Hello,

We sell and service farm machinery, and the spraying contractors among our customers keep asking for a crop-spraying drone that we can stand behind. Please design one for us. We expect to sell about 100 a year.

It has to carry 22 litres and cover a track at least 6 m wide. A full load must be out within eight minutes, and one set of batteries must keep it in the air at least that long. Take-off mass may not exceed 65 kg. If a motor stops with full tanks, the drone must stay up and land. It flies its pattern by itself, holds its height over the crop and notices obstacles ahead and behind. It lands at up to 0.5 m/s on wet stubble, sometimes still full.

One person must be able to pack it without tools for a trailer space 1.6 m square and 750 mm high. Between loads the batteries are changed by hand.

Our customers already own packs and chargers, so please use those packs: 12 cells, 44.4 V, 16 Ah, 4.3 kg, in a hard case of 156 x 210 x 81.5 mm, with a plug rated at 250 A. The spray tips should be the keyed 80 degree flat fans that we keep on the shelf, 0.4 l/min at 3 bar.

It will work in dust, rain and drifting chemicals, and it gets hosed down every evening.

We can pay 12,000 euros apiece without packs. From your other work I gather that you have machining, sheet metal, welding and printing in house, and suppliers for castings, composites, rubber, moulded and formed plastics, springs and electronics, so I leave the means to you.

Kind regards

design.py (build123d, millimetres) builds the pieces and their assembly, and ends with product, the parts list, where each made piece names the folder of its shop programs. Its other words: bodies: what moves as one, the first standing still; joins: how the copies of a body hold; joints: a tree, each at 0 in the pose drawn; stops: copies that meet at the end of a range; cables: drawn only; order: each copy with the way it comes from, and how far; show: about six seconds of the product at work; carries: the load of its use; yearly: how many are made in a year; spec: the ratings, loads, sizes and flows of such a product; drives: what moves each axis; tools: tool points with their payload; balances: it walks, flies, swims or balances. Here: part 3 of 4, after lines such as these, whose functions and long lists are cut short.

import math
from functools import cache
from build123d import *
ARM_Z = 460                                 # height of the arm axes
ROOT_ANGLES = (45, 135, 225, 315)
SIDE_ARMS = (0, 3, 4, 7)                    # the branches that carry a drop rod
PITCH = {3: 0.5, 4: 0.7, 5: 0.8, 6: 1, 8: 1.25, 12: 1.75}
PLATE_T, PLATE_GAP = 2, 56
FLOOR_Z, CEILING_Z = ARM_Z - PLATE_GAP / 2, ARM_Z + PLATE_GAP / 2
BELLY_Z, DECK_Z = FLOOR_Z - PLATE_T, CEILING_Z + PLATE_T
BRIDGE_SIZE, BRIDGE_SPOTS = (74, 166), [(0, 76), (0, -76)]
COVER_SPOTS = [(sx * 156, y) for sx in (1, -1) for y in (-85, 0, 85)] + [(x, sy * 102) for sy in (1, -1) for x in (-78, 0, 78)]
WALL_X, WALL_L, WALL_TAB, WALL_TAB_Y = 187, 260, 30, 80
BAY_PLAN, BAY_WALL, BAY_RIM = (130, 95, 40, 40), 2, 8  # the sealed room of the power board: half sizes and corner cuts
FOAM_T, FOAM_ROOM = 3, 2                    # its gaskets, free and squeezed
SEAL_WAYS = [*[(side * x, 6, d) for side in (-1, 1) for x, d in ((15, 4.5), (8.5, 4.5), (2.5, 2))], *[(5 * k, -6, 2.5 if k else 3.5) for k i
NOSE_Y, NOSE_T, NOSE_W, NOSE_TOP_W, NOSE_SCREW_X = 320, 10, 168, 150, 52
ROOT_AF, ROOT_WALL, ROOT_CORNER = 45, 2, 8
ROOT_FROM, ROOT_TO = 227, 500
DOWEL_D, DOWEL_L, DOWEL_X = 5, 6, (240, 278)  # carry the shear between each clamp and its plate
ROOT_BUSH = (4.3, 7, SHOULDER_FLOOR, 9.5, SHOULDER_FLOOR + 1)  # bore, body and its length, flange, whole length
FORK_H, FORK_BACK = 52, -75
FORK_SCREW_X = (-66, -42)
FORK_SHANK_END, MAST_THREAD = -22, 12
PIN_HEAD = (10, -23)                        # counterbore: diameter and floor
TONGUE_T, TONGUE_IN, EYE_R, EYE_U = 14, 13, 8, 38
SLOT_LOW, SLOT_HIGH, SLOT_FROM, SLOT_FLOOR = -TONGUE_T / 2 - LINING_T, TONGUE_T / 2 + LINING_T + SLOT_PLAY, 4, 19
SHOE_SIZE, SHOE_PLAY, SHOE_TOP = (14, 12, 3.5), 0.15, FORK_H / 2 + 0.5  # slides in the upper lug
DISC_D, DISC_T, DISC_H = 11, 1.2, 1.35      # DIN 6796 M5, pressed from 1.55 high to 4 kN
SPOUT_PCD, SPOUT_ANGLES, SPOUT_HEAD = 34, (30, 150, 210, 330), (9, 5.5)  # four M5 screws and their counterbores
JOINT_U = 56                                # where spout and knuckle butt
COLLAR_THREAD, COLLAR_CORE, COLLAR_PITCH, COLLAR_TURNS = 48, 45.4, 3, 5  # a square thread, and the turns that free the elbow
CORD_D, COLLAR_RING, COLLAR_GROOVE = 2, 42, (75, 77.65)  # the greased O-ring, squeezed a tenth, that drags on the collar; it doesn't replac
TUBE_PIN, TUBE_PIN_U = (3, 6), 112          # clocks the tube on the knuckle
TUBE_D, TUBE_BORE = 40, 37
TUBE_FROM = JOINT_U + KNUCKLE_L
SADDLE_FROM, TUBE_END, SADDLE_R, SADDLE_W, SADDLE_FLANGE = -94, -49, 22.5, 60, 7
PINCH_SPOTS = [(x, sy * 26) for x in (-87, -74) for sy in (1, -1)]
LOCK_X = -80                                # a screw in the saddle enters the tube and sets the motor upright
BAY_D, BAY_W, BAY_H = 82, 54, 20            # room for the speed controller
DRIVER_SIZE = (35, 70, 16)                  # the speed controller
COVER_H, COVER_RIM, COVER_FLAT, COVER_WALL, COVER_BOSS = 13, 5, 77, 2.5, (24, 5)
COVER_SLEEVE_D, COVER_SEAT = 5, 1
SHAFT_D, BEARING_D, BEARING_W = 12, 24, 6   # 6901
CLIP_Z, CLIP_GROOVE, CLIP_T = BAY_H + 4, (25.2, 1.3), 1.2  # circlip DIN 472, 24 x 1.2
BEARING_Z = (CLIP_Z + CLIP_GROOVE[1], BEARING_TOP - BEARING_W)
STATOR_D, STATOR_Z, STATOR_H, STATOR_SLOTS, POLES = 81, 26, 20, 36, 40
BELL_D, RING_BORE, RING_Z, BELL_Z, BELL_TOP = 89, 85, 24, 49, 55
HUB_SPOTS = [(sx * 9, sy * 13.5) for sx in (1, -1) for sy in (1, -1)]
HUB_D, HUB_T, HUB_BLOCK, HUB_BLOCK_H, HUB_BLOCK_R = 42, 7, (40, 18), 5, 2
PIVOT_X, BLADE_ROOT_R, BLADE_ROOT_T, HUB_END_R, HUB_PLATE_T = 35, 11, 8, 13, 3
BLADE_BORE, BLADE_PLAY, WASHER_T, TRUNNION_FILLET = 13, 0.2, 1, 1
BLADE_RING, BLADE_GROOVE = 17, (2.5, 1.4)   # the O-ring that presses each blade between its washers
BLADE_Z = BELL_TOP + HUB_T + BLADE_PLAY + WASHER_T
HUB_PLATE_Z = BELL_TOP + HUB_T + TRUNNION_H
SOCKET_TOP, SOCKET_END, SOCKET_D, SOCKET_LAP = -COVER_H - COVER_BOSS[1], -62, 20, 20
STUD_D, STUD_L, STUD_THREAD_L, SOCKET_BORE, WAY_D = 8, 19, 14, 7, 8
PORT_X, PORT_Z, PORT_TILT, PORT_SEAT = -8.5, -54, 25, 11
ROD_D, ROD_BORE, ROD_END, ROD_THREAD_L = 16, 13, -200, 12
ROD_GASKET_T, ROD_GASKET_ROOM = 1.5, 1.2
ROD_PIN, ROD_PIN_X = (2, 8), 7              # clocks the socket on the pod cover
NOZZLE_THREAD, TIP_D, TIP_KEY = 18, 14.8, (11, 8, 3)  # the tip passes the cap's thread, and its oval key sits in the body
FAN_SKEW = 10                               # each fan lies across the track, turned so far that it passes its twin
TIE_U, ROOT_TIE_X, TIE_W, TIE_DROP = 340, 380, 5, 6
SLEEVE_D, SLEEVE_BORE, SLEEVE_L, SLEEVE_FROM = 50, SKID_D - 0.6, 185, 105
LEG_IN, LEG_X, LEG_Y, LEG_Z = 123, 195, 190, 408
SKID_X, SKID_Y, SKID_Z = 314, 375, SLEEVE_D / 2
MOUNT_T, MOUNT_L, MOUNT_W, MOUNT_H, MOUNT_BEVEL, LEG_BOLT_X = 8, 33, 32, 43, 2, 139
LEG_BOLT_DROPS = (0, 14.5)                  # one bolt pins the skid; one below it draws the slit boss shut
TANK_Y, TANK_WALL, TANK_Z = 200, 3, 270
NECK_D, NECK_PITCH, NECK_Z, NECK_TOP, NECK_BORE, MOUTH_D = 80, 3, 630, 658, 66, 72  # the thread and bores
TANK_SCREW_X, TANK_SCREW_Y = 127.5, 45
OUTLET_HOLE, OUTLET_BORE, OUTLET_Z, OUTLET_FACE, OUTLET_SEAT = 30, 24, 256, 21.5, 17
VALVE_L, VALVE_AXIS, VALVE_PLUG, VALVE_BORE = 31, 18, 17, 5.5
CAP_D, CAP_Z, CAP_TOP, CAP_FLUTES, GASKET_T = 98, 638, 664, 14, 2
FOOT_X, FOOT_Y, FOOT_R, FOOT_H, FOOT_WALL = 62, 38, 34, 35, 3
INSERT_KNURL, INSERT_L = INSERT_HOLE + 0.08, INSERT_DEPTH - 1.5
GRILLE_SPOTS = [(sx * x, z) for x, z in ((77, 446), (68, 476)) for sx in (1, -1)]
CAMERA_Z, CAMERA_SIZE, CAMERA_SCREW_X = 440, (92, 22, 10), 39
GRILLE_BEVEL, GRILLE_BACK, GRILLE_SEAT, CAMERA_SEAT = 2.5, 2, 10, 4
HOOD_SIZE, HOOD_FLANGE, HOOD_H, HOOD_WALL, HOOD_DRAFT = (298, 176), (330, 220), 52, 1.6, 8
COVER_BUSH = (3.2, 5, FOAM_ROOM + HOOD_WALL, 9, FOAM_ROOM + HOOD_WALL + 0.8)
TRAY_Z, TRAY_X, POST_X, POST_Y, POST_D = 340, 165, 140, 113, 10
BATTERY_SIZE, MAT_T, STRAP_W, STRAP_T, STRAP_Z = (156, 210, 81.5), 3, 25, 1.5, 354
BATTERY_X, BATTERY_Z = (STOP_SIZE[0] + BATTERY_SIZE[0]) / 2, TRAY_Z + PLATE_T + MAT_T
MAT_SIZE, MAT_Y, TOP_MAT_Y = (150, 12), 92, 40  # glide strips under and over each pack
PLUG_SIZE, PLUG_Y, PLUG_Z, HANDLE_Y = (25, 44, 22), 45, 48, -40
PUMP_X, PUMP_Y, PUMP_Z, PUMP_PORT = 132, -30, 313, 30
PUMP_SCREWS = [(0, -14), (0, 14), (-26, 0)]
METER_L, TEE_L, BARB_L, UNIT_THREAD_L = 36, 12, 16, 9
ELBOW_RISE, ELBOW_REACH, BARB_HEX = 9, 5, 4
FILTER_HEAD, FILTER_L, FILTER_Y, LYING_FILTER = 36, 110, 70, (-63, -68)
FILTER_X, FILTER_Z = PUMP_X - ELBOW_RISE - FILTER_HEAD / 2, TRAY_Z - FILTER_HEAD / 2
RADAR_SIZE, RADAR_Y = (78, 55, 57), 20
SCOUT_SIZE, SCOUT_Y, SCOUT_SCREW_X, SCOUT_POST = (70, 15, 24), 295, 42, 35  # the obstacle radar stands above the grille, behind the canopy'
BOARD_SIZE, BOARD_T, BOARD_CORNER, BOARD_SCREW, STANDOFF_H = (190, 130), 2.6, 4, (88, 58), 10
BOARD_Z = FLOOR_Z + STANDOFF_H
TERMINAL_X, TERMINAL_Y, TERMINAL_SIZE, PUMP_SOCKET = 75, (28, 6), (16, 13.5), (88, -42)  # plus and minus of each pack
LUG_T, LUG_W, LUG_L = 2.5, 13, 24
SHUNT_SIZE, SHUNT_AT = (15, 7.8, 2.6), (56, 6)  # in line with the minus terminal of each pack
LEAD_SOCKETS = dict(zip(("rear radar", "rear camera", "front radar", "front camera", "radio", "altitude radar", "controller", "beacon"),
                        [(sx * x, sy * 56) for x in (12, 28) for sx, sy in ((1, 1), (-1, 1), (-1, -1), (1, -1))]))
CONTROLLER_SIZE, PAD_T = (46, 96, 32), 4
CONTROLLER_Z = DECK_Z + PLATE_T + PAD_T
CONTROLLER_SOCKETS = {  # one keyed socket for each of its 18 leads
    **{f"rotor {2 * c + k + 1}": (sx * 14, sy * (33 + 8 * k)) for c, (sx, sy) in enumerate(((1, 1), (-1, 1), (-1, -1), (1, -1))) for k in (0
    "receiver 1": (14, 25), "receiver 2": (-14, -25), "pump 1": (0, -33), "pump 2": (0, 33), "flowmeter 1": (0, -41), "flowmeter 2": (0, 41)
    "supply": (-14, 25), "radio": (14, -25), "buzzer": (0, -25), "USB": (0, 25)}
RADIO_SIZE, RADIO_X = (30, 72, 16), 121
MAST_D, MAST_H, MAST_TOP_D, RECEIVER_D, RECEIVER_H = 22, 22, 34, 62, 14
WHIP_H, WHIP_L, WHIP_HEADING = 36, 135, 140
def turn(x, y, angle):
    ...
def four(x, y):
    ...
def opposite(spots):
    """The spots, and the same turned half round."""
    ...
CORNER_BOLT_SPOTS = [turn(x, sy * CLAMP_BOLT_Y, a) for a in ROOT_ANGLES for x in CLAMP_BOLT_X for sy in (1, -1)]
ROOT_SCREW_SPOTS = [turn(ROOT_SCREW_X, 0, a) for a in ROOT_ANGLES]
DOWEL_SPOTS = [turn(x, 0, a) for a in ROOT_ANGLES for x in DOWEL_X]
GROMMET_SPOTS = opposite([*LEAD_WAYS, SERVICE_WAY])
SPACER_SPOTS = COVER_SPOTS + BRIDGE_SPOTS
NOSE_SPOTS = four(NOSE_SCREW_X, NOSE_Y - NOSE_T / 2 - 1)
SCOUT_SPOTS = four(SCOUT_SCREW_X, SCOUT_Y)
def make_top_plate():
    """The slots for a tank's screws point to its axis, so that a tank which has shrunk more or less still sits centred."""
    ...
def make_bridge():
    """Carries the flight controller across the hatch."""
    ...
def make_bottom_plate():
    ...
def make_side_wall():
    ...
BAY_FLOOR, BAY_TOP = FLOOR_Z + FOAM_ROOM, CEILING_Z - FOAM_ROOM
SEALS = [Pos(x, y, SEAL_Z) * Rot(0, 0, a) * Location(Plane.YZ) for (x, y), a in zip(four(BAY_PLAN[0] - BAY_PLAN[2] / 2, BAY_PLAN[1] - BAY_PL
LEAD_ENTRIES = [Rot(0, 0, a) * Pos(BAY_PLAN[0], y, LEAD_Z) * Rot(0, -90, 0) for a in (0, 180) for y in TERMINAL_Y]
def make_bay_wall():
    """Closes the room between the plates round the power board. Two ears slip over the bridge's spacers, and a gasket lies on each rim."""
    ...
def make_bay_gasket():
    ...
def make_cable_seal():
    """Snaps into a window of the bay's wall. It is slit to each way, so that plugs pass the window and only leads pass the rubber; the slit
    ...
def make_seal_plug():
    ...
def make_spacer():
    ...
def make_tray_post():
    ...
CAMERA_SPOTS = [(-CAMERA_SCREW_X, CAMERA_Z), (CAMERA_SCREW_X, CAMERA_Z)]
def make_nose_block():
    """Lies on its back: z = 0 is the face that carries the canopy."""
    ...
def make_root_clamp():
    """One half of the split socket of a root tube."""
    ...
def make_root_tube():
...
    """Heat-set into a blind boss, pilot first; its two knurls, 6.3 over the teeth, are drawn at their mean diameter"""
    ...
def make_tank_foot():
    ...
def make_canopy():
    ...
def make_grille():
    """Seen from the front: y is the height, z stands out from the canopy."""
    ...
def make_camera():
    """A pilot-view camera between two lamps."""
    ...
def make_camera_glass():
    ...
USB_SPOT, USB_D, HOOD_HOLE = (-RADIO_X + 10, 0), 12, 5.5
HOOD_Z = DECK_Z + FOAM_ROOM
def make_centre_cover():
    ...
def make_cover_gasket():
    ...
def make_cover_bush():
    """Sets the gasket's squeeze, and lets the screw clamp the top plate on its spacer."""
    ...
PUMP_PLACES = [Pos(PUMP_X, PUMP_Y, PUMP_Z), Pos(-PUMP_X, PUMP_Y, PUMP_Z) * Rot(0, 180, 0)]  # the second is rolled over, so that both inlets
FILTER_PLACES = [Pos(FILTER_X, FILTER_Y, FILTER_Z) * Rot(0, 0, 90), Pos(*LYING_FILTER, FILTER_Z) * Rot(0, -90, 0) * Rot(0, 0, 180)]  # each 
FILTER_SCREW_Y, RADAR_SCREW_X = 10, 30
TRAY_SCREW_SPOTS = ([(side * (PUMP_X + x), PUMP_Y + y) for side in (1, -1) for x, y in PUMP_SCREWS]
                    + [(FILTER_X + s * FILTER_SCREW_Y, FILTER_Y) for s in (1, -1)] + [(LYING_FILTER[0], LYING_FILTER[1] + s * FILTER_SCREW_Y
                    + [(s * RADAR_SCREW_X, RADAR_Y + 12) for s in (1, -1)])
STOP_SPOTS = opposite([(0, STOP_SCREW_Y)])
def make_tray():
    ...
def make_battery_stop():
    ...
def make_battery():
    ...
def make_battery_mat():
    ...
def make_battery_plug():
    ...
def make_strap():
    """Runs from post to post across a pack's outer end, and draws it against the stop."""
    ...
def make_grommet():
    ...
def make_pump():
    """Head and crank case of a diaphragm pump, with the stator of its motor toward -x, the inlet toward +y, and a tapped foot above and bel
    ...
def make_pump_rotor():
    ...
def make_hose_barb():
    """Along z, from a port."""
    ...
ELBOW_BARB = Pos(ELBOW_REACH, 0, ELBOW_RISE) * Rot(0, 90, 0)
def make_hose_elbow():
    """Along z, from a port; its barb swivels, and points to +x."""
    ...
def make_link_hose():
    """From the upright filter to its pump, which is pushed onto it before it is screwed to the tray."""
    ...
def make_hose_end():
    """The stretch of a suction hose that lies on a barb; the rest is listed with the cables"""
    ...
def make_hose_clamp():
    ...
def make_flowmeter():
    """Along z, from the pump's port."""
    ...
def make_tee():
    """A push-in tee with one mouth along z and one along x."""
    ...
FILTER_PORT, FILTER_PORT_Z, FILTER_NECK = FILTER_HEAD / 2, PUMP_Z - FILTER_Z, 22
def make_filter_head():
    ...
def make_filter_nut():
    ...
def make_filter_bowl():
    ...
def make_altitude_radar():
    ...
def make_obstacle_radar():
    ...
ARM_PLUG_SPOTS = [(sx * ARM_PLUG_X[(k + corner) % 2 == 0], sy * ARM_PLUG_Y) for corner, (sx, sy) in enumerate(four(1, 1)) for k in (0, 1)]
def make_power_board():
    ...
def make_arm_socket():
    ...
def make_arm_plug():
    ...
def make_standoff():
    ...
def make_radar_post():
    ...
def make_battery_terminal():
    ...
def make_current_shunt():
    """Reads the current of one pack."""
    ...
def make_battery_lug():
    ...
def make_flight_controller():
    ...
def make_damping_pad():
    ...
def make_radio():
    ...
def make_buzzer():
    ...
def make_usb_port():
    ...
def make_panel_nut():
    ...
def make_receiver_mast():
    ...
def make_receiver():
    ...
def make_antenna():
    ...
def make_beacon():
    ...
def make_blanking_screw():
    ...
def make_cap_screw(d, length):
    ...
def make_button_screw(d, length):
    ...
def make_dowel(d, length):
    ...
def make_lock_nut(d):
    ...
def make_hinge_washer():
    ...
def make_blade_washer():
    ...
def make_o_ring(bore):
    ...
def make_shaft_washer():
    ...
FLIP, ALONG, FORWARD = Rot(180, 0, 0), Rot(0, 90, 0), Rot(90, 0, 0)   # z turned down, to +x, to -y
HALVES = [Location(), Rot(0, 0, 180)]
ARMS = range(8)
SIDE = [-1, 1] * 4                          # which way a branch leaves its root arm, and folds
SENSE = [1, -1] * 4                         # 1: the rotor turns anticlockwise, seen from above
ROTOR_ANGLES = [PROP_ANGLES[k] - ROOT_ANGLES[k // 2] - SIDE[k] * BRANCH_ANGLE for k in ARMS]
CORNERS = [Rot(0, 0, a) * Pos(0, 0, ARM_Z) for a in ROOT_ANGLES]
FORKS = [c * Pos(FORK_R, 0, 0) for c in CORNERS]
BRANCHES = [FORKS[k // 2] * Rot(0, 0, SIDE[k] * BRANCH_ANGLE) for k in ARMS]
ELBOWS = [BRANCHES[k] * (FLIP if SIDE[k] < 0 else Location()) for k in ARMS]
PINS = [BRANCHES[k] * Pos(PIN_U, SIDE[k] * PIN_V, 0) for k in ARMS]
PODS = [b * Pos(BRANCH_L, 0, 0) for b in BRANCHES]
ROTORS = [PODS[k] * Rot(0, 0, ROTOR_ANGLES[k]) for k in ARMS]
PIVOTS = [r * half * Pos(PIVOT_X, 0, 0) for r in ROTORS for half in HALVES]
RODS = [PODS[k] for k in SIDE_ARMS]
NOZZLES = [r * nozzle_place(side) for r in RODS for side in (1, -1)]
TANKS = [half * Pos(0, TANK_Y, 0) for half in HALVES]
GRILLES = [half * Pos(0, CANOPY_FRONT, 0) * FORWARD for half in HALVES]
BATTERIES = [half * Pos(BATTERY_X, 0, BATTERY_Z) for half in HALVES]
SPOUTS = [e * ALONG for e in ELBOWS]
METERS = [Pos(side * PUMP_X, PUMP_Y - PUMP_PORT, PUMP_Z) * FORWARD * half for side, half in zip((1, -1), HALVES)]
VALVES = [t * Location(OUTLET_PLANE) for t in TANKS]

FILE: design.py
INLETS, OUTLETS = [[f * Pos(0, side * FILTER_PORT, FILTER_PORT_Z) * Rot(-90 * side, 0, 0) for f in FILTER_PLACES] for side in (1, -1)]
BARBS = [*[p * Pos(0, PUMP_PORT, 0) * Rot(-90, 0, 0) for p in PUMP_PLACES], INLETS[0], OUTLETS[1]]
HOSE_TURN = Vector(0, INLETS[1].position.Y - ELBOW_RISE, OUTLET_Z)  # where the front tank's hose turns up to its filter
HOSE_ELBOWS = [OUTLETS[0] * Rot(0, 0, 180), INLETS[1] * Rot(0, 0, math.degrees(math.atan2(-INLETS[1].position.X, FILTER_Z - OUTLET_Z)))]
HOSE_SEATS = [place * Pos(0, 0, BARB_HEX) for place in (*[v * Pos(0, 0, VALVE_L) for v in VALVES], *BARBS[1:], HOSE_ELBOWS[1] * ELBOW_BARB, BARBS[0], HOSE_ELBOWS[0] * ELBOW_BARB)]
HOSE_ENDS, LINK = HOSE_SEATS[:6], HOSE_SEATS[6]
LEG_BOLTS = [half * Pos(LEG_BOLT_X, end * LEG_Y, LEG_Z - drop) * Rot(-90 * end, 0, 0) for drop in LEG_BOLT_DROPS for half in HALVES for end in (1, -1)]
FORK_BOLTS = [f * Pos(x, 0, 0) * Rot(90 * (-1) ** c, 0, 0) for c, f in enumerate(FORKS) for x in FORK_SCREW_X]
FORK_TOPS = [f * Pos(0, 0, FORK_H / 2) for f in FORKS]
MASTS = FORK_TOPS[0::2]
ANTENNA = FORK_TOPS[3] * Rot(0, 0, WHIP_HEADING - ROOT_ANGLES[3])
BEACON = FORKS[3] * FLIP * Pos(0, 0, FORK_H / 2)
BOARD_TOP = BOARD_Z + BOARD_T
BUZZER_SPOT = (-RADIO_X, -45)
TERMINALS = [half * Pos(TERMINAL_X, y, BOARD_TOP) for half in HALVES for y in TERMINAL_Y]
SPARE_WAYS = [(1, 6), *[(corner, n) for corner in (0, 2) for n in (6, 7, 10, 11, 12)]]  # the seal and its way


def up(spots, z, on=(Location(),)):
    return [place * Pos(x, y, z) for place in on for x, y in spots]


def down(spots, z, on=(Location(),)):
    return [place * FLIP for place in up(spots, z, on)]


def copies(piece, places):
    return [place * piece for place in places]


ORIGIN = [(0, 0)]

if __name__ == "__main__":
    assembly = Compound(children=[
        Pos(0, 0, BELLY_Z) * make_bottom_plate(),  # Bottom plate-1
        Pos(0, 0, CEILING_Z) * make_top_plate(),  # Top plate-1
        *copies(make_side_wall(), [half * Pos(WALL_X - PLATE_T / 2, 0, ARM_Z) * Location(Plane.YZ) for half in HALVES]),  # Side wall
        *copies(make_spacer(), up(SPACER_SPOTS, FLOOR_Z)),  # Spacer
        *copies(make_nose_block(), [half * Pos(0, -NOSE_Y, ARM_Z) * FORWARD for half in HALVES]),  # Nose block
        *copies(make_button_screw(3, 10), down(SPACER_SPOTS + NOSE_SPOTS, BELLY_Z) + up(NOSE_SPOTS, DECK_Z)),  # Frame screw
        make_bay_wall(),  # Bay wall-1
        *copies(make_bay_gasket(), [Pos(0, 0, z) for z in (BAY_FLOOR - FOAM_T, BAY_TOP)]),  # Bay gasket
        *copies(make_cable_seal(), SEALS),  # Cable seal
        *copies(make_seal_plug(), [SEALS[corner] * Pos(*SEAL_WAYS[n][:2], 2) for corner, n in SPARE_WAYS]),  # Seal plug
        *copies(make_root_clamp(), [c * FLIP for c in CORNERS] + CORNERS),  # Root clamp
        *copies(make_dowel(DOWEL_D, DOWEL_L), up(DOWEL_SPOTS, BELLY_Z) + down(DOWEL_SPOTS, DECK_Z)),  # Clamp dowel
        *copies(make_cap_screw(4, 70), up(CORNER_BOLT_SPOTS, DECK_Z)),  # Corner bolt
        *copies(make_shoulder(), [Rot(0, 0, a - ROOT_ANGLES[0]) * Pos(0, 0, DECK_Z) for a in ROOT_ANGLES]),  # Shoulder
        *copies(make_root_bush(), up(ROOT_SCREW_SPOTS, DECK_Z)),  # Root bush
        *copies(make_cap_screw(4, 70), up(ROOT_SCREW_SPOTS, DECK_Z + ROOT_BUSH[-1])),  # Root screw
        *copies(make_grommet(), up(GROMMET_SPOTS, BELLY_Z) + LEAD_ENTRIES),  # Grommet
        *copies(make_leg_mount_right(), up(ORIGIN, BELLY_Z, HALVES)),  # Leg mount right
        *copies(make_leg_mount_left(), up(ORIGIN, BELLY_Z, HALVES)),  # Leg mount left
        *copies(make_skid(), HALVES),  # Skid
        *copies(make_foot_sleeve(), [half * Pos(SKID_X, end * SLEEVE_FROM, SKID_Z) * Rot(-90 * end, 0, 0) for half in HALVES for end in (1, -1)]),  # Foot sleeve
        *copies(make_cap_screw(4, 40), up(ORIGIN, MOUNT_W / 2, LEG_BOLTS)),  # Leg bolt
        *copies(make_lock_nut(4), down(ORIGIN, -MOUNT_W / 2, LEG_BOLTS)),  # Leg nut
        *copies(make_root_tube(), CORNERS),  # Root tube

        *copies(make_crush_sleeve(), up(ORIGIN, -ROOT_AF / 2, FORK_BOLTS)),  # Crush sleeve
        *copies(make_root_tie(), [c * Pos(ROOT_TIE_X, 0, 0) * Location(Plane.YZ) for c in CORNERS]),  # Root tie
        *copies(make_fork(), FORKS),  # Fork
        *copies(make_cap_screw(4, 60), up(ORIGIN, FORK_H / 2, FORK_BOLTS)),  # Fork bolt
        *copies(make_lock_nut(4), down(ORIGIN, -FORK_H / 2, FORK_BOLTS)),  # Fork nut
        *copies(make_spout(), SPOUTS),  # Spout
        *copies(make_cap_screw(5, 20), up(SPOUT_SCREW_SPOTS, JOINT_U - SPOUT_HEAD[1], SPOUTS)),  # Spout screw
        *copies(make_cap_screw(5, 60), down(ORIGIN, PIN_HEAD[1], PINS)),  # Hinge pin
        *copies(make_hinge_shoe(), up(PIN_SPOTS, -SLOT_LOW, FORKS)),  # Hinge shoe
        *copies(make_disc_spring(), up(ORIGIN, SHOE_TOP, PINS)),  # Hinge spring
        *copies(make_lock_nut(5), up(ORIGIN, SHOE_TOP + DISC_H, PINS)),  # Hinge nut
        *copies(make_hinge_washer(), [p * Pos(0, 0, z) for p in PINS for z in (SLOT_LOW, TONGUE_T / 2)]),  # Hinge washer
        *copies(make_knuckle(), ELBOWS),  # Knuckle
        *copies(make_o_ring(COLLAR_RING), up(ORIGIN, sum(COLLAR_GROOVE) / 2, [b * ALONG for b in BRANCHES])),  # Collar ring
        *copies(make_collar(), SPOUTS),  # Collar
        *copies(make_branch_tube(), up(ORIGIN, TUBE_FROM, [b * ALONG for b in BRANCHES])),  # Branch tube
        *copies(make_dowel(*TUBE_PIN), down([(TUBE_PIN_U, 0)], TUBE_D / 2, BRANCHES)),  # Tube pin
        *copies(make_pod(), PODS),  # Pod
        *copies(make_button_screw(4, 6), up([(LOCK_X, 0)], SADDLE_R, PODS)),  # Lock screw
        *copies(make_clamp_cap(), [p * FLIP for p in PODS]),  # Clamp cap
        *copies(make_cap_screw(3, 14), up(PINCH_SPOTS, SADDLE_FLANGE, PODS)),  # Pinch screw
        *copies(make_speed_controller(), up(ORIGIN, BAY_H, PODS)),  # Speed controller
        *copies(make_pod_cover(), PODS),  # Pod cover
        *copies(make_cover_sleeve(), up(COVER_SCREW_SPOTS, COVER_FLOOR - COVER_SEAT, PODS)),  # Cover sleeve
        *copies(make_button_screw(3, 20), down(COVER_SCREW_SPOTS[:2], -COVER_H, PODS)),  # Pod cover screw
        *copies(make_lamp(), up(ORIGIN, -COVER_H, PODS)),  # Lamp
        *copies(make_cap_screw(3, 30), down(COVER_SCREW_SPOTS[2:], -COVER_H - 10, PODS)),  # Lamp screw
        *copies(make_stator(), up(ORIGIN, STATOR_Z, PODS)),  # Stator
        *copies(make_outer_ring(), [p * Pos(0, 0, z) for p in PODS for z in BEARING_Z]),  # Bearing outer ring
        *copies(make_inner_ring(), [p * Pos(0, 0, z) for p in PODS for z in BEARING_Z]),  # Bearing inner ring
        *copies(make_outer_sleeve(), up(ORIGIN, BEARING_Z[0] + BEARING_W, PODS)),  # Outer sleeve
        *copies(make_inner_sleeve(), up(ORIGIN, BEARING_Z[0] + BEARING_W, PODS)),  # Inner sleeve
        *copies(make_circlip(), up(ORIGIN, CLIP_Z, PODS)),  # Circlip
        *copies(make_shaft(), ROTORS),  # Shaft
        *copies(make_shaft_washer(), down(ORIGIN, BEARING_Z[0], ROTORS)),  # Shaft washer
        *copies(make_button_screw(5, 10), down(ORIGIN, BEARING_Z[0] - 1.2, ROTORS)),  # Shaft screw
        *copies(make_bell(), ROTORS),  # Bell
        *copies(make_magnet_ring(), up(ORIGIN, RING_Z, ROTORS)),  # Magnet ring
        *copies(make_hub(), up(ORIGIN, BELL_TOP, ROTORS)),  # Hub
        *copies(make_cap_screw(3, 12), up(HUB_SPOTS, BELL_TOP + HUB_T, ROTORS)),  # Hub screw
        *copies(make_o_ring(BLADE_RING), up(ORIGIN, BELL_TOP + HUB_T + (BLADE_PLAY - BLADE_GROOVE[1]) / 2, PIVOTS)),  # Blade ring
        *copies(make_blade_washer(), [p * Pos(0, 0, z - WASHER_T) for p in PIVOTS for z in (BLADE_Z, HUB_PLATE_Z)]),  # Blade washer
        *copies(make_blade_ccw(), up(ORIGIN, BLADE_Z, [p for k, p in enumerate(PIVOTS) if SENSE[k // 2] > 0])),  # Blade CCW
        *copies(make_blade_cw(), up(ORIGIN, BLADE_Z, [p for k, p in enumerate(PIVOTS) if SENSE[k // 2] < 0])),  # Blade CW
        *copies(make_hub_plate(), up(ORIGIN, HUB_PLATE_Z, ROTORS)),  # Hub plate
        *copies(make_cap_screw(5, 12), up(ORIGIN, HUB_PLATE_Z + HUB_PLATE_T, PIVOTS)),  # Blade bolt
        *copies(make_rod_socket(), RODS),  # Rod socket
        *copies(make_dowel(*ROD_PIN), up([(ROD_PIN_X, 0)], SOCKET_TOP - ROD_PIN[1] / 2, RODS)),  # Rod pin
        *copies(make_lock_nut(8), up(ORIGIN, COVER_FLOOR, RODS)),  # Rod nut
        *copies(make_drop_rod(), up(ORIGIN, ROD_END, RODS)),  # Drop rod
        *copies(make_rod_gasket(), up(ORIGIN, ROD_END - ROD_GASKET_ROOM, RODS)),  # Rod gasket
        *copies(make_hose_fitting(), up([(PORT_X, 0)], PORT_Z, RODS)),  # Hose fitting
        *copies(make_nozzle_body(), RODS),  # Nozzle body
        *copies(make_nozzle_tip(), [n * Rot(0, 0, FAN_SKEW) for n in NOZZLES]),  # Nozzle tip
        *copies(make_nozzle_cap(), NOZZLES),  # Nozzle cap
        *copies(make_hose_tie(), [BRANCHES[k] * Pos(TIE_U, 0, 0) * Location(Plane.YZ) for k in SIDE_ARMS]),  # Hose tie
        *copies(make_tank(), TANKS),  # Tank
        *copies(make_tank_neck(), TANKS),  # Tank neck
        *copies(make_cap_gasket(), up(ORIGIN, NECK_TOP, TANKS)),  # Cap gasket
        *copies(make_tank_cap(), TANKS),  # Tank cap
        *copies(make_vent_valve(), TANKS),  # Vent valve
        *copies(make_tank_outlet(), TANKS),  # Tank outlet
        *copies(make_valve_body(), VALVES),  # Valve body
        *copies(make_valve_plug(), VALVES),  # Valve plug
        *copies(make_tank_insert(), [t * Pos(spot) for t in TANKS for spot in INSERT_SPOTS]),  # Tank insert
        *copies(make_tank_foot(), [t * Pos(x, y, TANK_Z) * Rot(0, 0, 90 * k) for t in TANKS for k, (x, y) in enumerate(four(FOOT_X, FOOT_Y))]),  # Tank foot
        *copies(make_button_screw(4, 10), down(four(TANK_SCREW_X, TANK_SCREW_Y), CEILING_Z, TANKS) + down(FOOT_SPOTS, TANK_Z - FOOT_WALL, TANKS)),  # Tank screw
        *copies(make_canopy(), HALVES),  # Canopy
        *copies(make_grille(), GRILLES),  # Grille
        *copies(make_button_screw(3, 20), up(GRILLE_SPOTS, GRILLE_SEAT, GRILLES)),  # Grille screw
        *copies(make_camera(), up([(0, CAMERA_Z)], CAMERA_SEAT, GRILLES)),  # Camera
        *copies(make_camera_glass(), up([(0, CAMERA_Z)], CAMERA_SEAT + CAMERA_SIZE[2], GRILLES)),  # Camera glass
        *copies(make_button_screw(3, 25), up(CAMERA_SPOTS, CAMERA_SEAT + CAMERA_SIZE[2], GRILLES)),  # Camera screw
        *copies(make_radar_post(), up(SCOUT_SPOTS, DECK_Z)),  # Radar post
        *copies(make_obstacle_radar(), up([(0, -SCOUT_Y)], DECK_Z + SCOUT_POST, HALVES)),  # Obstacle radar
        *copies(make_button_screw(4, 10), up(SCOUT_SPOTS, DECK_Z + SCOUT_POST + 3) + down(SCOUT_SPOTS, CEILING_Z)),  # Radar screw
        Pos(0, 0, HOOD_Z) * make_centre_cover(),  # Centre cover-1
        Pos(0, 0, HOOD_Z - FOAM_T) * make_cover_gasket(),  # Cover gasket-1
        *copies(make_cover_bush(), up(COVER_SPOTS, DECK_Z)),  # Cover bush
        *copies(make_button_screw(3, 14), up(COVER_SPOTS, DECK_Z + COVER_BUSH[-1])),  # Cover screw
        Pos(*USB_SPOT, HOOD_Z + HOOD_H) * make_usb_port(),  # USB port-1
        Pos(*USB_SPOT, HOOD_Z + HOOD_H - HOOD_WALL) * make_panel_nut(),  # Panel nut-1
        *copies(make_tray_post(), up(four(POST_X, POST_Y), TRAY_Z + PLATE_T)),  # Tray post
        *copies(make_button_screw(4, 10), up(four(POST_X, POST_Y), FLOOR_Z) + down(four(POST_X, POST_Y), TRAY_Z)),  # Post screw
        Pos(0, 0, TRAY_Z) * make_tray(),  # Tray-1
        Pos(0, 0, TRAY_Z + PLATE_T) * make_battery_stop(),  # Battery stop-1
        *copies(make_button_screw(3, 10), down(STOP_SPOTS, TRAY_Z) + up(TRAY_SCREW_SPOTS, TRAY_Z + PLATE_T)),  # Tray screw
        *copies(make_battery_mat(), up(opposite([(0, MAT_Y)]), 0, BATTERIES) + up(four(BATTERY_X, TOP_MAT_Y), BELLY_Z)),  # Battery mat
        *copies(make_battery(), BATTERIES),  # Battery
        *copies(make_battery_plug(), up([(BATTERY_SIZE[0] / 2, PLUG_Y)], PLUG_Z, BATTERIES)),  # Battery plug
        *copies(make_strap(), up(ORIGIN, STRAP_Z, HALVES)),  # Battery strap
        *copies(make_pump(), PUMP_PLACES),  # Pump
        *copies(make_pump_rotor(), PUMP_PLACES),  # Pump rotor
        *copies(make_hose_barb(), BARBS),  # Hose barb
        *copies(make_hose_elbow(), HOSE_ELBOWS),  # Hose elbow
        *copies(make_hose_end(), HOSE_ENDS),  # Hose end
        LINK * make_link_hose(),  # Link hose-1
        *copies(make_hose_clamp(), up(ORIGIN, 0.5, HOSE_SEATS)),  # Hose clamp
        *copies(make_flowmeter(), METERS),  # Flowmeter
        *copies(make_tee(), up(ORIGIN, METER_L, METERS)),  # Hose tee
        *copies(make_filter_head(), FILTER_PLACES),  # Filter head
        *copies(make_filter_nut(), up(ORIGIN, -FILTER_HEAD / 2 - 14, FILTER_PLACES)),  # Filter nut
        *copies(make_filter_bowl(), up(ORIGIN, -FILTER_HEAD / 2 - 14, FILTER_PLACES)),  # Filter bowl
        Pos(0, RADAR_Y, TRAY_Z) * make_altitude_radar(),  # Altitude radar-1
        *copies(make_standoff(), up(four(*BOARD_SCREW), FLOOR_Z)),  # Standoff
        *copies(make_button_screw(3, 6), down(four(*BOARD_SCREW), BELLY_Z)),  # Standoff screw
        Pos(0, 0, BOARD_Z) * make_power_board(),  # Power board-1
        *copies(make_button_screw(3, 8), up(four(*BOARD_SCREW), BOARD_TOP)),  # Board screw
        *copies(make_battery_terminal(), TERMINALS),  # Battery terminal
        *copies(make_current_shunt(), up(opposite([SHUNT_AT]), BOARD_TOP)),  # Current shunt
        *copies(make_battery_lug(), up(ORIGIN, TERMINAL_SIZE[1], TERMINALS)),  # Battery lug
        *copies(make_button_screw(6, 10), up(ORIGIN, TERMINAL_SIZE[1] + LUG_T, TERMINALS)),  # Lug screw
        *copies(make_arm_socket(), up(ARM_PLUG_SPOTS, BOARD_TOP)),  # Arm socket
        *copies(make_arm_plug(), up(ARM_PLUG_SPOTS, BOARD_TOP + 16)),  # Arm plug
        Pos(0, 0, DECK_Z) * make_bridge(),  # Bridge-1
        *copies(make_button_screw(3, 12), up(BRIDGE_SPOTS, DECK_Z + PLATE_T)),  # Bridge screw
        *copies(make_damping_pad(), up([(0, -30), (0, 30)], DECK_Z + PLATE_T)),  # Damping pad
        Pos(0, 0, CONTROLLER_Z) * make_flight_controller(),  # Flight controller-1
        Pos(RADIO_X, 0, DECK_Z) * make_radio(),  # Radio-1
        Pos(*BUZZER_SPOT, DECK_Z) * make_buzzer(),  # Buzzer-1
        *copies(make_receiver_mast(), MASTS),  # Receiver mast
        *copies(make_receiver(), up(ORIGIN, MAST_H, MASTS)),  # Satellite receiver
        ANTENNA * make_antenna(),  # Antenna-1
        BEACON * make_beacon(),  # Beacon-1
        FORK_TOPS[1] * make_blanking_screw(),  # Blanking screw-1
    ])


# ================================================================ the product
def made(name, material, finish, **more):
    return {name: {"folder": name.lower().replace(" ", "_"), "material": material, "finish": finish, **more}}


def bought(name, what, finish, material, grams, **more):
    return {name: {"bought": what, "finish": finish, "material": material, "grams": grams, **more}}


def thread(male, d, pitch, start, end):
    return {"male": male, "d": d, "pitch": pitch, "from": list(start), "to": list(end)}


def axial(male, d, pitch, z0, z1, x=0, y=0):
    return thread(male, d, pitch, (x, y, z0), (x, y, z1))


def named(name, *numbers):
    return [f"{name}-{k + 1}" for k in numbers]


def one(name, k=0):
    return f"{name}-{k + 1}"


def each(name, k, count):
    """The copies that belong to the k-th arm, tank or end."""
    return named(name, *range(k * count, (k + 1) * count))


def every(name, count):
    return each(name, 0, count)


def point(place, *local):
    return [round(v, 3) for v in (place * Pos(*local)).position]


def way(place, *local):
    return [round(a - b, 6) for a, b in zip((place * Pos(*local)).position, place.position)]


def blades(k):
    return each("Blade CCW" if SENSE[k] > 0 else "Blade CW", k // 2, 2)


ALU, BLACK, ANODISED, DARK = "aluminium 6061-T6", "#1d1f1e paint", "#1d1f1e anodised", "#1b1c1c plastic"
PUMP_TOP = TRAY_Z - PUMP_Z
PUMP_NAME, MOTOR_NAME = "brushless motor 48 V 60 W with diaphragm pump head, 5 l/min, 5.2 bar", "frameless brushless motor 8120, 100 rpm/V, 48 V 3000 W"
FILTER_NAME, CAMERA_NAME = "line filter 80 mesh, 10 bar", "pilot-view camera with two LED lamps, 12 V 6 W, IP67"
BEARING_NAME, VALVE_NAME = "sealed stainless ball bearing 6901-2RS C3", "three-way T-port valve M12 with sealing ring, barb for 8 mm bore hose, 6 bar"
# Screws without a lock nut go in with medium thread locker; it is not listed as a join
SCREWS = {"Frame screw": "ISO7380 M3x10", "Corner bolt": "ISO4762 M4x70", "Root screw": "ISO4762 M4x70", "Leg bolt": "ISO4762 M4x40", "Leg nut": "ISO10511 M4",
          "Fork bolt": "ISO4762 M4x60", "Fork nut": "ISO10511 M4", "Spout screw": "ISO4762 M5x20", "Hinge nut": "ISO7040 M5", "Pinch screw": "ISO4762 M3x14", "Lock screw": "ISO7380 M4x6",
          "Pod cover screw": "ISO7380 M3x20", "Lamp screw": "ISO4762 M3x30", "Shaft screw": "ISO7380 M5x10", "Hub screw": "ISO4762 M3x12", "Blade bolt": "ISO4762 M5x12",
          "Tank screw": "ISO7380 M4x10", "Grille screw": "ISO7380 M3x20", "Camera screw": "ISO7380 M3x25", "Radar screw": "ISO7380 M4x10",
          "Cover screw": "ISO7380 M3x14", "Post screw": "ISO7380 M4x10", "Tray screw": "ISO7380 M3x10", "Standoff screw": "ISO7380 M3x6", "Board screw": "ISO7380 M3x8",
          "Lug screw": "ISO7380 M6x10", "Bridge screw": "ISO7380 M3x12", "Rod nut": "ISO7040 M8", "Clamp dowel": "ISO2338 5x6", "Tube pin": "ISO2338 3x6", "Rod pin": "ISO2338 2x8"}

pieces = {
    **{key: value for name in ("Bottom plate", "Top plate", "Side wall", "Bridge", "Spacer", "Tray post", "Nose block", "Root clamp", "Leg mount right", "Leg mount left",
                               "Fork", "Hinge shoe", "Spout", "Collar", "Pod", "Pod cover", "Clamp cap", "Bell", "Hub", "Hub plate")
       for key, value in made(name, ALU, ANODISED).items()},
    **made("Tray", "aluminium 5052-H32", ANODISED),
    **made("Battery stop", "acetal (POM)", DARK),
    **made("Bay wall", "PA12", BLACK), **made("Bay gasket", "foam", "black foam"), **made("Cover gasket", "foam", "black foam"),  # closed-cell EPDM
    **made("Root bush", "stainless steel 303", "stainless steel"), **made("Cover bush", "stainless steel 303", "stainless steel"),
    **made("Root tube", "aluminium 6063-T6", ANODISED),
    **made("Skid", ALU, ANODISED),
    **made("Foot sleeve", "foam", "#24221c rubber"),
    **made("Knuckle", "aluminium 7075-T6", ANODISED),
    **made("Outer sleeve", ALU, "aluminium"), **made("Inner sleeve", ALU, "aluminium"),
    **made("Shaft", "stainless steel 303", "stainless steel"),
    **made("Rod socket", ALU, ANODISED, threads=[axial(True, STUD_D, PITCH[STUD_D], SOCKET_TOP + STUD_L, SOCKET_TOP + STUD_L - STUD_THREAD_L)]),
    **made("Drop rod", ALU, ANODISED, threads=[axial(True, ROD_D, 1, 0, ROD_THREAD_L + 2)]),
    **made("Receiver mast", ALU, "#c01820 anodised", threads=[axial(True, MAST_THREAD, PITCH[MAST_THREAD], -10, -3)]),
    **made("Tank", "HDPE", "#eceef0 plastic"),
    **made("Tank neck", "HDPE", "#eceef0 plastic", threads=[axial(True, NECK_D, NECK_PITCH, NECK_TOP, NECK_RELIEF[2])]),
    **made("Tank cap", "HDPE", DARK, threads=[axial(False, NECK_D, NECK_PITCH, CAP_Z, CAP_CEILING - 6)]),
    **made("Tank outlet", "HDPE", "#eceef0 plastic"),
    **made("Cap gasket", "rubber EPDM", "black rubber"),
    **made("Tank foot", "PA6", "#4a463c plastic"), **made("Shoulder", "ASA", "#252c2e plastic"), **made("Grille", "ASA", "#0e0e0e plastic"),
    **made("Canopy", "ASA", "#f7931e plastic"), **made("Centre cover", "ASA", DARK),
    **made("Power board", "FR4", "black"),
    **{name: {"bought": size, "finish": "stainless steel"} for name, size in SCREWS.items()},
    "Hinge pin": {"bought": "ISO4762 M5x60", "finish": "zinc steel"},  # grade 12.9; its plain shank runs through the tongue and into both lugs
    **bought("Hinge washer", "fibre friction washer 5.3 x 14 x 1", "#5a4630 plastic", "phenolic laminate", 0.2),
    **bought("Hinge spring", "conical spring washer DIN 6796 M5", "stainless steel", "stainless spring steel 301", 0.7),
    "Collar ring": {"bought": "ORING 42x2"}, "Blade ring": {"bought": "ORING 17x2"},
    **bought("Blanking screw", "blanking plug M12 with hexagon socket", "black plastic", "PA6", 1.5, threads=[axial(True, MAST_THREAD, PITCH[MAST_THREAD], -9, 0)]),
    **bought("Cable seal", "split cable entry plate 40 x 24, IP65", "black rubber", "rubber EPDM", 6),
    **bought("Seal plug", "blanking pin for a 2.5 mm cable way", "black plastic", "PA6", 0.1),
    **bought("Circlip", "internal circlip DIN 472, 24 x 1.2", "stainless steel", "stainless spring steel 301", 1.4, flexible=True),
    **bought("Crush sleeve", "spacer sleeve 4.3 x 6 x 45", "aluminium", ALU, 1.7),
    **bought("Cover sleeve", "spacer sleeve 3.2 x 5 x 13", "aluminium", ALU, 0.4),
    **bought("Rod gasket", "flat gasket 8 x 15.6 x 1.5", "black rubber", "rubber FKM", 0.4),
    **bought("Vent valve", "push-in duckbill air valve for a 5 mm hole", "black rubber", "rubber FKM", 0.3),
    **bought("Hose barb", "hose barb M12 x 1 with sealing ring, 8 mm bore hose", DARK, "acetal (POM)", 3, threads=[axial(True, 12, 1, -8, 0)]),
    **bought("Hose elbow", "swivel hose elbow M12 x 1 with sealing ring, 8 mm bore hose", DARK, "acetal (POM)", 4, threads=[axial(True, 12, 1, -8, 0)]),
    **bought("Valve body", VALVE_NAME, DARK, "PP", 9, threads=[axial(True, 12, PITCH[12], -8, 0)]), **bought("Valve plug", VALVE_NAME, DARK, "PP", 3),
    **bought("Hose end", "polyurethane hose 12 x 8", "#c9d2dc plastic", "TPU", 0.8), **bought("Link hose", "polyurethane hose 12 x 8, 57 long", "#c9d2dc plastic", "TPU", 4),
    **bought("Hose clamp", "ear clamp for 12 mm hose", "stainless steel", "stainless steel 304", 1, flexible=True),
    **bought("Bearing outer ring", BEARING_NAME, "stainless steel", "stainless steel 420", 7), **bought("Bearing inner ring", BEARING_NAME, "stainless steel", "stainless steel 420", 4),
    **bought("Shaft washer", "large washer ISO 7093 M5, A2", "stainless steel", "stainless steel 304", 1.5),
    **bought("Blade washer", "acetal thrust washer 14 x 22 x 1", "black plastic", "acetal (POM)", 0.3),
    **bought("Standoff", "hexagon spacer M3 x 10, tapped through", "brass", "brass C360", 1.6, threads=[axial(False, 3, 0.5, 0, STANDOFF_H)]),
    **bought("Radar post", "hexagon spacer M4 x 35, tapped through", "aluminium", ALU, 3, threads=[axial(False, 4, 0.7, 0, SCOUT_POST)]),
    **bought("Grommet", "rubber grommet 11 x 14 x 2", "black rubber", "rubber EPDM", 0.5),
    **bought("Branch tube", "carbon fibre tube 40 x 37, 496 long", "#1f2220 plastic", "carbon fibre", 140),
    **bought("Stator", MOTOR_NAME, "copper", "electrical steel M270-35A", 340), **bought("Magnet ring", MOTOR_NAME, BLACK, "mild steel S235", 135),
    **bought("Speed controller", "potted speed controller 48 V 80 A, 70 x 35 x 16, IP67", "black plastic", "aluminium 6061-T6", 75),
    **bought("Lamp", "LED navigation lamp 5 V 1 W, sealed", "#35d04a plastic", "PC", 12),
    **bought("Blade CCW", "folding propeller blade 30 x 9 inch, anticlockwise", "#3a3d44 plastic", "PA6-GF30", 62),
    **bought("Blade CW", "folding propeller blade 30 x 9 inch, clockwise", "#3a3d44 plastic", "PA6-GF30", 62),
    **bought("Hose fitting", "angled stainless push-in fitting M6 with sealing ring, 8 mm hose, 10 bar", BLACK, "stainless steel 316", 18, threads=[thread(True, 6, 1, (5, 0, 0), (0, 0, 0))]),
    **bought("Nozzle body", "dual nozzle body with drip valve, 10 bar", DARK, "PA6-GF30", 45, threads=[
        axial(False, ROD_D, 1, ROD_END + ROD_THREAD_L, ROD_END), *[thread(True, NOZZLE_THREAD, 1, point(nozzle_place(side), 0, 0, 0), point(nozzle_place(side), 0, 0, -6)) for side in (1, -1)]]),
    **bought("Nozzle cap", "winged nozzle cap with gasket", "#17a868 plastic", "PA6", 7, threads=[axial(False, NOZZLE_THREAD, 1, -6, 0)]),
    **bought("Nozzle tip", "keyed flat fan tip 80 degrees, 0.4 l/min, with strainer", "#e8552a plastic", "acetal (POM)", 3),
    **bought("Hose tie", "cable tie 5 mm with hose loop", "black plastic", "PA6", 1, flexible=True),
    **bought("Root tie", "cable tie 5 mm with hose loop, long", "black plastic", "PA6", 1, flexible=True),
    **bought("Tank insert", "knurled heat-set insert M4 x 9.5", "stainless steel", "stainless steel 316", 1.5, threads=[axial(False, 4, 0.7, 0, INSERT_L)]),
    **bought("Camera", CAMERA_NAME, "aluminium", ALU, 45), **bought("Camera glass", CAMERA_NAME, "#101418 plastic", "glass", 3),
    **bought("Obstacle radar", "obstacle radar 12 V 2 W, IP67", DARK, "PC", 60),
    **bought("Altitude radar", "millimetre-wave altitude radar 12 V 2 W, IP67", DARK, "PC", 150, threads=[axial(False, 3, 0.5, 0, -UNIT_THREAD_L, s * RADAR_SCREW_X, 12) for s in (1, -1)]),
    **bought("Battery", "lithium polymer battery 12S 44.4 V 16000 mAh in a hard case, with protection and thermistor", "#232323 plastic", "ABS", 4300),
    **bought("Battery mat", "self-adhesive nylon glide strip 150 x 12 x 3", "black plastic", "PA6", 6),
    **bought("Battery plug", "anti-spark plug QS12, two poles, 250 A", "black plastic", "PA6", 55),
    **bought("Battery terminal", "36-pin power terminal M6 for board mounting, 350 A", "zinc steel", "brass C360", 24, threads=[axial(False, 6, 1, TERMINAL_SIZE[1], TERMINAL_SIZE[1] - UNIT_THREAD_L)]),
    **bought("Battery lug", "tinned tubular cable lug 25 mm2, M6", "zinc steel", "copper", 9),
    **bought("Current shunt", "current shunt 0.1 milliohm, 10 W, for board mounting", "copper", "copper", 2.7),
    **bought("Battery strap", "hook-and-loop battery strap 25 mm", "black fabric", "fabric", 14, flexible=True),
    **bought("Pump", PUMP_NAME, DARK, "PA6-GF30", 300, threads=[*[axial(False, 3, 0.5, s * PUMP_TOP, s * (PUMP_TOP - UNIT_THREAD_L), *spot) for spot in PUMP_SCREWS for s in (1, -1)],
                                                              *[thread(False, 12, 1, (0, s * PUMP_PORT, 0), (0, s * (PUMP_PORT - 9), 0)) for s in (1, -1)]]),
    **bought("Pump rotor", PUMP_NAME, BLACK, "mild steel S235", 85),
    **bought("Flowmeter", "turbine flowmeter 5 V, 0.3 to 6 l/min, 10 bar", DARK, "acetal (POM)", 35, threads=[axial(True, 12, 1, -8, 0), axial(False, 12, 1, METER_L, METER_L - 8)]),
    **bought("Hose tee", "push-in run tee M12 x 1, 8 mm hose, 10 bar", "#24486e plastic", "acetal (POM)", 12, threads=[axial(True, 12, 1, -7, 0)]),
    **bought("Filter head", FILTER_NAME, DARK, "PP", 35, threads=[
        axial(True, 28, 1.5, -FILTER_HEAD / 2 - 14, -FILTER_HEAD / 2), axial(False, FILTER_NECK, 1.5, -FILTER_HEAD / 2 - 14, -FILTER_HEAD / 2 - 5),
        *[thread(False, 12, 1, (0, s * FILTER_PORT, FILTER_PORT_Z), (0, s * (FILTER_PORT - 9), FILTER_PORT_Z)) for s in (1, -1)]] + [t for y in (-FILTER_SCREW_Y, FILTER_SCREW_Y) for t in (
        axial(False, 3, 0.5, FILTER_HEAD / 2, FILTER_HEAD / 2 - UNIT_THREAD_L, 0, y), thread(False, 3, 0.5, (-FILTER_HEAD / 2, y, 0), (UNIT_THREAD_L - FILTER_HEAD / 2, y, 0)))]),

    **bought("Filter nut", FILTER_NAME, "#d9772a plastic", "PP", 5, threads=[axial(False, 28, 1.5, 0, 13)]),
    **bought("Filter bowl", FILTER_NAME, "#e6e0c4 plastic", "PA6", 25, threads=[axial(True, FILTER_NECK, 1.5, 8, 0)]),
    **bought("Arm socket", "XT60 board socket, 60 A", "#e8c21a plastic", "PA6", 4), **bought("Arm plug", "XT60 cable plug, 60 A", "#e8c21a plastic", "PA6", 4),
    **bought("Damping pad", "self-adhesive damping pad 40 x 24 x 4", "grey foam", "foam", 1),
    **bought("Flight controller", "flight controller on its carrier, 5 V 3 W", "#e06a14 paint", ALU, 80),
    **bought("Radio", "telemetry and video radio 12 V 4 W", BLACK, ALU, 50),
    **bought("Buzzer", "piezo buzzer 5 V", "black plastic", "ABS", 5),
    **bought("USB port", "sealed micro-USB panel socket M12 x 1", "black plastic", "PA6", 6, threads=[axial(True, USB_D, 1, -14, 0)]),
    **bought("Panel nut", "panel nut M12 x 1", "black plastic", "PA6", 0.5, threads=[axial(False, USB_D, 1, 0, -3)]),
    **bought("Satellite receiver", "satellite receiver with compass, 5 V 0.5 W", DARK, "ASA", 45),
    **bought("Antenna", "whip antenna with swivel base", "black plastic", "TPE", 22, threads=[axial(True, MAST_THREAD, PITCH[MAST_THREAD], -9, 0)]),
    **bought("Beacon", "LED beacon 12 V 1 W, sealed", "#d01820 plastic", "PC", 15, threads=[axial(True, MAST_THREAD, PITCH[MAST_THREAD], -9, 0)]),
}

# ---------------------------------------------------------------- what moves, and what holds it
UP, DOWN = [0, 0, 1], [0, 0, -1]
LOOSE, STOW_ANGLE, SECOND_FOLD = 360 * COLLAR_TURNS, 8, 72  # of two branches that fold toward each other, the second lies outside the first
HOSES = every("Hose end", 6) + named("Link hose", 0, 0)
bodies, joints, stops, drives = {"frame": []}, [], [], []
joins = [
    *[[one("Foot sleeve", k), one("Skid", k // 2), "press"] for k in range(4)],
    *[[one("Grommet", k), "Bottom plate-1" if k < len(GROMMET_SPOTS) else "Bay wall-1", "snap"] for k in range(len(GROMMET_SPOTS + LEAD_ENTRIES))],
    *[[gasket, "Bay wall-1", "glue"] for gasket in every("Bay gasket", 2)], ["Cover gasket-1", "Centre cover-1", "glue"],
    *[[seal, "Bay wall-1", "snap"] for seal in every("Cable seal", 4)],
    *[[one("Seal plug", k), one("Cable seal", corner), "press"] for k, (corner, _) in enumerate(SPARE_WAYS)],
    *[[one("Clamp dowel", k), one("Root clamp", k // 2), "press"] for k in range(16)],
    *[[one("Crush sleeve", k), one("Root tube", k // 2), "glue"] for k in range(8)],
    *[[one("Fork", k), one("Root tube", k), "glue"] for k in range(4)],
    *[[one("Root tie", k), one("Root tube", k), "tie"] for k in range(4)],
    *[[insert, one("Tank", k), "press"] for k in range(2) for insert in each("Tank insert", k, len(INSERT_SPOTS))],  # pressed in hot
    *[[one(fitting, k), one("Tank", k), "weld"] for k in range(2) for fitting in ("Tank outlet", "Tank neck")],
    *[[one("Vent valve", k), one("Tank cap", k), "snap"] for k in range(2)],
    *[[one("Hose clamp", k), hose, "clamp"] for k, hose in enumerate(HOSES)],
    *[[hose, barb, "press"] for hose, barb in zip(HOSES, every("Valve body", 2) + named("Hose barb", 1, 2, 3) + ["Hose elbow-2", "Hose barb-1", "Hose elbow-1"])],
    *[[one("Battery mat", k), "Tray-1" if k < 4 else "Bottom plate-1", "glue"] for k in range(8)],
    *[[one("Battery plug", k), one("Battery", k), "press"] for k in range(2)],  # pushed in by hand and held by its sprung contacts
    *[[one("Battery strap", k), post, "tie"] for k in range(2) for post in named("Tray post", k, 3 - k)],  # closed by hook and loop
    *[[one("Damping pad", k), held, "glue"] for k in range(2) for held in ("Bridge-1", "Flight controller-1")],
    *[[one("Satellite receiver", k), one("Receiver mast", k), "glue"] for k in range(2)],  # double-sided tape
    *[[part, "Power board-1", "solder"] for part in every("Arm socket", 8) + every("Battery terminal", 4) + every("Current shunt", 2)],
    *[[one("Arm plug", k), one("Arm socket", k), "press"] for k in range(8)],  # pushed in by hand and held by its sprung contacts
    ["Radio-1", "Top plate-1", "glue"], ["Buzzer-1", "Top plate-1", "glue"],  # double-sided tape
]


def stowed(k):
    """Collar run back, hub across the arm, both blades laid back along it and a little away from the body."""
    across = SENSE[k] * (90 + SIDE[k] * STOW_ANGLE - ROTOR_ANGLES[k]) % 360
    return {f"collar {k + 1}": LOOSE, f"rotor {k + 1}": across, f"blade {k + 1}a": 85, f"blade {k + 1}b": -85}


for k in ARMS:
    n = k + 1
    arm = [one(name, k) for name in ("Branch tube", "Knuckle", "Collar ring", "Pod", "Clamp cap", "Speed controller", "Pod cover", "Lamp", "Stator", "Outer sleeve", "Circlip", "Tube pin", "Lock screw")]
    arm += each("Pinch screw", k, 4) + each("Cover sleeve", k, 4) + each("Pod cover screw", k, 2) + each("Lamp screw", k, 2) + each("Bearing outer ring", k, 2) + each("Hinge washer", k, 2)
    if k in SIDE_ARMS:
        r = SIDE_ARMS.index(k)
        arm += [one(name, r) for name in ("Rod socket", "Rod pin", "Rod nut", "Drop rod", "Rod gasket", "Hose fitting", "Nozzle body", "Hose tie")] + each("Nozzle tip", r, 2) + each("Nozzle cap", r, 2)
        joins += [[one("Drop rod", r), one("Rod socket", r), "glue"], [one("Rod pin", r), one("Rod socket", r), "glue"], [one("Hose tie", r), one("Branch tube", k), "tie"]]
    bodies[f"arm {n}"] = arm
    bodies[f"collar {n}"] = [one("Collar", k)]
    bodies[f"rotor {n}"] = ([one(name, k) for name in ("Bell", "Magnet ring", "Shaft", "Shaft washer", "Shaft screw", "Inner sleeve", "Hub", "Hub plate")]
                            + each("Bearing inner ring", k, 2) + each("Hub screw", k, 4) + each("Blade ring", k, 2) + each("Blade washer", k, 4) + each("Blade bolt", k, 2))
    joins += [[one("Knuckle", k), one("Branch tube", k), "glue"], [one("Pod", k), one("Branch tube", k), "clamp"], [one("Clamp cap", k), one("Branch tube", k), "clamp"],
              [one("Stator", k), one("Pod", k), "glue"], [one("Speed controller", k), one("Pod", k), "glue"], [one("Circlip", k), one("Pod", k), "snap"],
              [one("Magnet ring", k), one("Bell", k), "glue"], [one("Shaft", k), one("Bell", k), "press"],
              *[[part, one("Knuckle", k), "glue"] for part in (one("Tube pin", k), *each("Hinge washer", k, 2))],
              *[[sleeve, one("Pod cover", k), "glue"] for sleeve in each("Cover sleeve", k, 4)],
              *[[outer, one("Pod", k), "glue"] for outer in each("Bearing outer ring", k, 2)],  # retaining compound
              *[[inner, one("Shaft", k), "press"] for inner in each("Bearing inner ring", k, 2)]]
    joints += [
        {"name": f"fold {n}", "type": "hinge", "on": "frame", "moves": f"arm {n}", "at": point(PINS[k], 0, 0, 0), "axis": [0, 0, SIDE[k]], "range": [0, FOLD], "after": stowed(k),
         "holds_by": [one("Hinge washer", 2 * k + 1), one("Hinge shoe", k)]},
        # The collar rides on the arm and its thread runs on the spout; once off that, it can also be pushed further along the tube
        {"name": f"collar {n}", "type": "screw", "on": f"arm {n}", "moves": f"collar {n}", "at": point(BRANCHES[k], JOINT_U, 0, 0), "axis": way(BRANCHES[k], 1, 0, 0),
         "pitch": COLLAR_PITCH, "range": [0, LOOSE], "comes_out": True},
        {"name": f"rotor {n}", "type": "hinge", "on": f"arm {n}", "moves": f"rotor {n}", "at": point(PODS[k], 0, 0, BEARING_Z[1]), "axis": [0, 0, SENSE[k]]}]
    stops += [{"joint": f"fold {n}", "at": 0, "between": [one("Knuckle", k), one("Spout", k)]},
              {"joint": f"fold {n}", "at": FOLD, "between": [one("Pod", k), one("Root tube", (k // 2 + SIDE[k]) % 4)]},
              {"joint": f"collar {n}", "at": 0, "between": [one("Collar", k), one("Knuckle", k)]}]
    for half, copy in enumerate(blades(k)):
        name = f"blade {n}{'ab'[half]}"
        bodies[name] = [copy]
        joints.append({"name": name, "type": "hinge", "on": f"rotor {n}", "moves": name, "at": point(PIVOTS[2 * k + half], 0, 0, BLADE_Z + BLADE_ROOT_T / 2), "axis": UP,
                       "range": [-BLADE_FOLD, BLADE_FOLD], "holds_by": [one("Blade washer", 4 * k + 2 * half), copy]})
        stops += [{"joint": name, "at": end, "between": [copy, one("Hub", k)]} for end in (-BLADE_FOLD, BLADE_FOLD)]
    drives.append({"joint": f"rotor {n}", "by": [one("Stator", k), one("Magnet ring", k)], "rated": 3, "peak": 5.5, "speed": 4200 * 6, "brake": False})

for k, place in enumerate(PUMP_PLACES):
    name = f"pump {k + 1}"
    bodies[name] = [one("Pump rotor", k)]
    joints.append({"name": name, "type": "hinge", "on": "frame", "moves": name, "at": point(place, -45, 0, 0), "axis": way(place, 1, 0, 0)})
    drives.append({"joint": name, "by": [one("Pump", k), one("Pump rotor", k)], "rated": 0.15, "peak": 0.3, "speed": 3500 * 6, "brake": False})

for k, place in enumerate(VALVES):
    name = f"valve {k + 1}"
    bodies[name] = [one("Valve plug", k)]
    joints.append({"name": name, "type": "hinge", "on": "frame", "moves": name, "at": point(place, 0, 0, VALVE_AXIS), "axis": way(place, -1, 0, 0), "range": [0, 90],
                   "holds_by": [one("Valve plug", k), one("Valve body", k)]})


# ---------------------------------------------------------------- cables and hoses
# Pack rail: two 12S batteries in parallel, 44.4 V (50.4 full), 175 A in loaded hover and 480 A at full throttle, that is 240 A a pack at most.
#   Each pack has a 250 A anti-spark plug and a 4 AWG silicone pair, bolted by lugs to two 350 A terminals of the power board.
#   It feeds eight speed controllers (22 A in hover, 60 A peak; XT60 plug, 12 AWG pair) and two pumps (1.5 A, 3 A fuse; XT30 plug, own controller).
#   On the board a shunt in each pack's minus path reads its current, and the flight controller holds the rotors back before either pack passes 250 A.
#   The packs carry their own protection; the arms have no fuses, since a blown one would bring the aircraft down.
# 12 V rail: fused converter on the power board, 3 A: radio, three radars, two cameras with lamps, beacon. The board also carries the radars' CAN bus and the video.
# 5 V rail: fused converter on the power board, 3 A: flight controller, and through it the receivers, flowmeters, buzzer and USB port.
# Each speed controller drives its motor by three phase leads and feeds its lamp. Motors are sensorless, without brakes.
# Each speed controller and each pump has a signal lead from the flight controller, which sets the pumps by the flowmeters.
# There is no stop button: disarming stops the rotors, and pulling both battery plugs isolates the aircraft.
# Board and flight controller lie in one gasketed room, and every lead leaves it through a seal or a grommet.
# Small plugs are left out
RED, LEAD, SIGNAL, CLEAR_HOSE = "#c0281e rubber", "black rubber", "white plastic", "#c9d2dc plastic"
cables = []


def cable(d, finish, *stretches):
    """Each stretch is a body and its corners; the cable rounds each corner with the largest arc that its legs have room for."""
    spots = [(body, Vector(*p)) for body, points in stretches for p in points]
    legs = [b - a for (_, a), (_, b) in zip(spots, spots[1:])]
    ways = [leg.normalized() for leg in legs]
    halves = [0, *[math.radians(a.get_angle(b)) / 2 for a, b in zip(ways, ways[1:])], 0]
    radii = [leg.length / (math.tan(a) + math.tan(b) + 1e-9) for leg, a, b in zip(legs, halves, halves[1:])]
    marks = [(*spots[0], ways[0])]
    for (body, p), before, after, half, radius in zip(spots[1:], ways, ways[1:], halves[1:], map(min, radii, radii[1:])):
        reach = radius * math.tan(half) * (half > 0.002)
        middle = [(body, p + (after - before).normalized() * radius * (1 / math.cos(half) - 1), (before + after).normalized())] if half > 0.4 else []
        marks += [(body, p - before * reach, before), *middle, (body, p + after * reach, after)]
    marks.append((*spots[-1], ways[-1]))
    kept = [mark for mark, following in zip(marks, marks[1:]) if (mark[1] - following[1]).length > 0.8] + marks[-1:]
    cables.append({"d": d, "finish": finish, "through": [[body, [round(v, 2) for v in p], [round(v, 3) for v in w]] for body, p, w in kept]})


def on(place, *points):
    return [point(place, *p) for p in points]


def through_seal(corner, n, inside=16, outside=18):
    x, y, _ = SEAL_WAYS[n]
    return on(SEALS[corner], *[(x, y, z) for z in (-inside, -BAY_WALL - 1.5, 2, outside)])


def along_root(corner, y, z):
    """Through a root tube, beside its screw and sleeves."""
    return on(CORNERS[corner], *[(x, y, z) for x in (195, ROOT_FROM, ROOT_TO - 6)])


def over_elbow(k, z):
    """Out of the fork, across the elbow and into a coil of three turns, which gives 85 mm as the arm folds and draws it back as it opens."""
    coil = [(215 + 17.5 * n + 2.4 * z, *turn(15.5, 0, 90 * n)) for n in range(13)]
    return on(BRANCHES[k], (-2, 0, z), (SHEATH_U[0], 0, z), (SHEATH_U[1], 0, z)), on(BRANCHES[k], (SHEATH_U[2], 0, z), (SHEATH_U[3], 0, z), (165, 0, z), *coil, (480, 0, z))


def from_board(socket, z):
    """Up from one of the power board's keyed sockets."""
    return [(*LEAD_SOCKETS[socket], BOARD_TOP), (*LEAD_SOCKETS[socket], z)]


def from_controller(socket, side):
    """Up from a socket of the flight controller, and out to the hatch beside it."""
    (x, y), top = CONTROLLER_SOCKETS[socket], CONTROLLER_Z + CONTROLLER_SIZE[2] / 2
    rise = top + 12 + 4 * (side * x <= 0)
    return [(x, y, top - 4), (x, y, rise), (side * 50, y, rise)]


SHEATH_D, SHEATH_U = 14, (20, 45, 75, 135)  # a braided sleeve keeps the leads together over each elbow
DRIVER_SIDE, DRIVER_LOW = DRIVER_SIZE[0] / 2, BAY_H - DRIVER_SIZE[2]
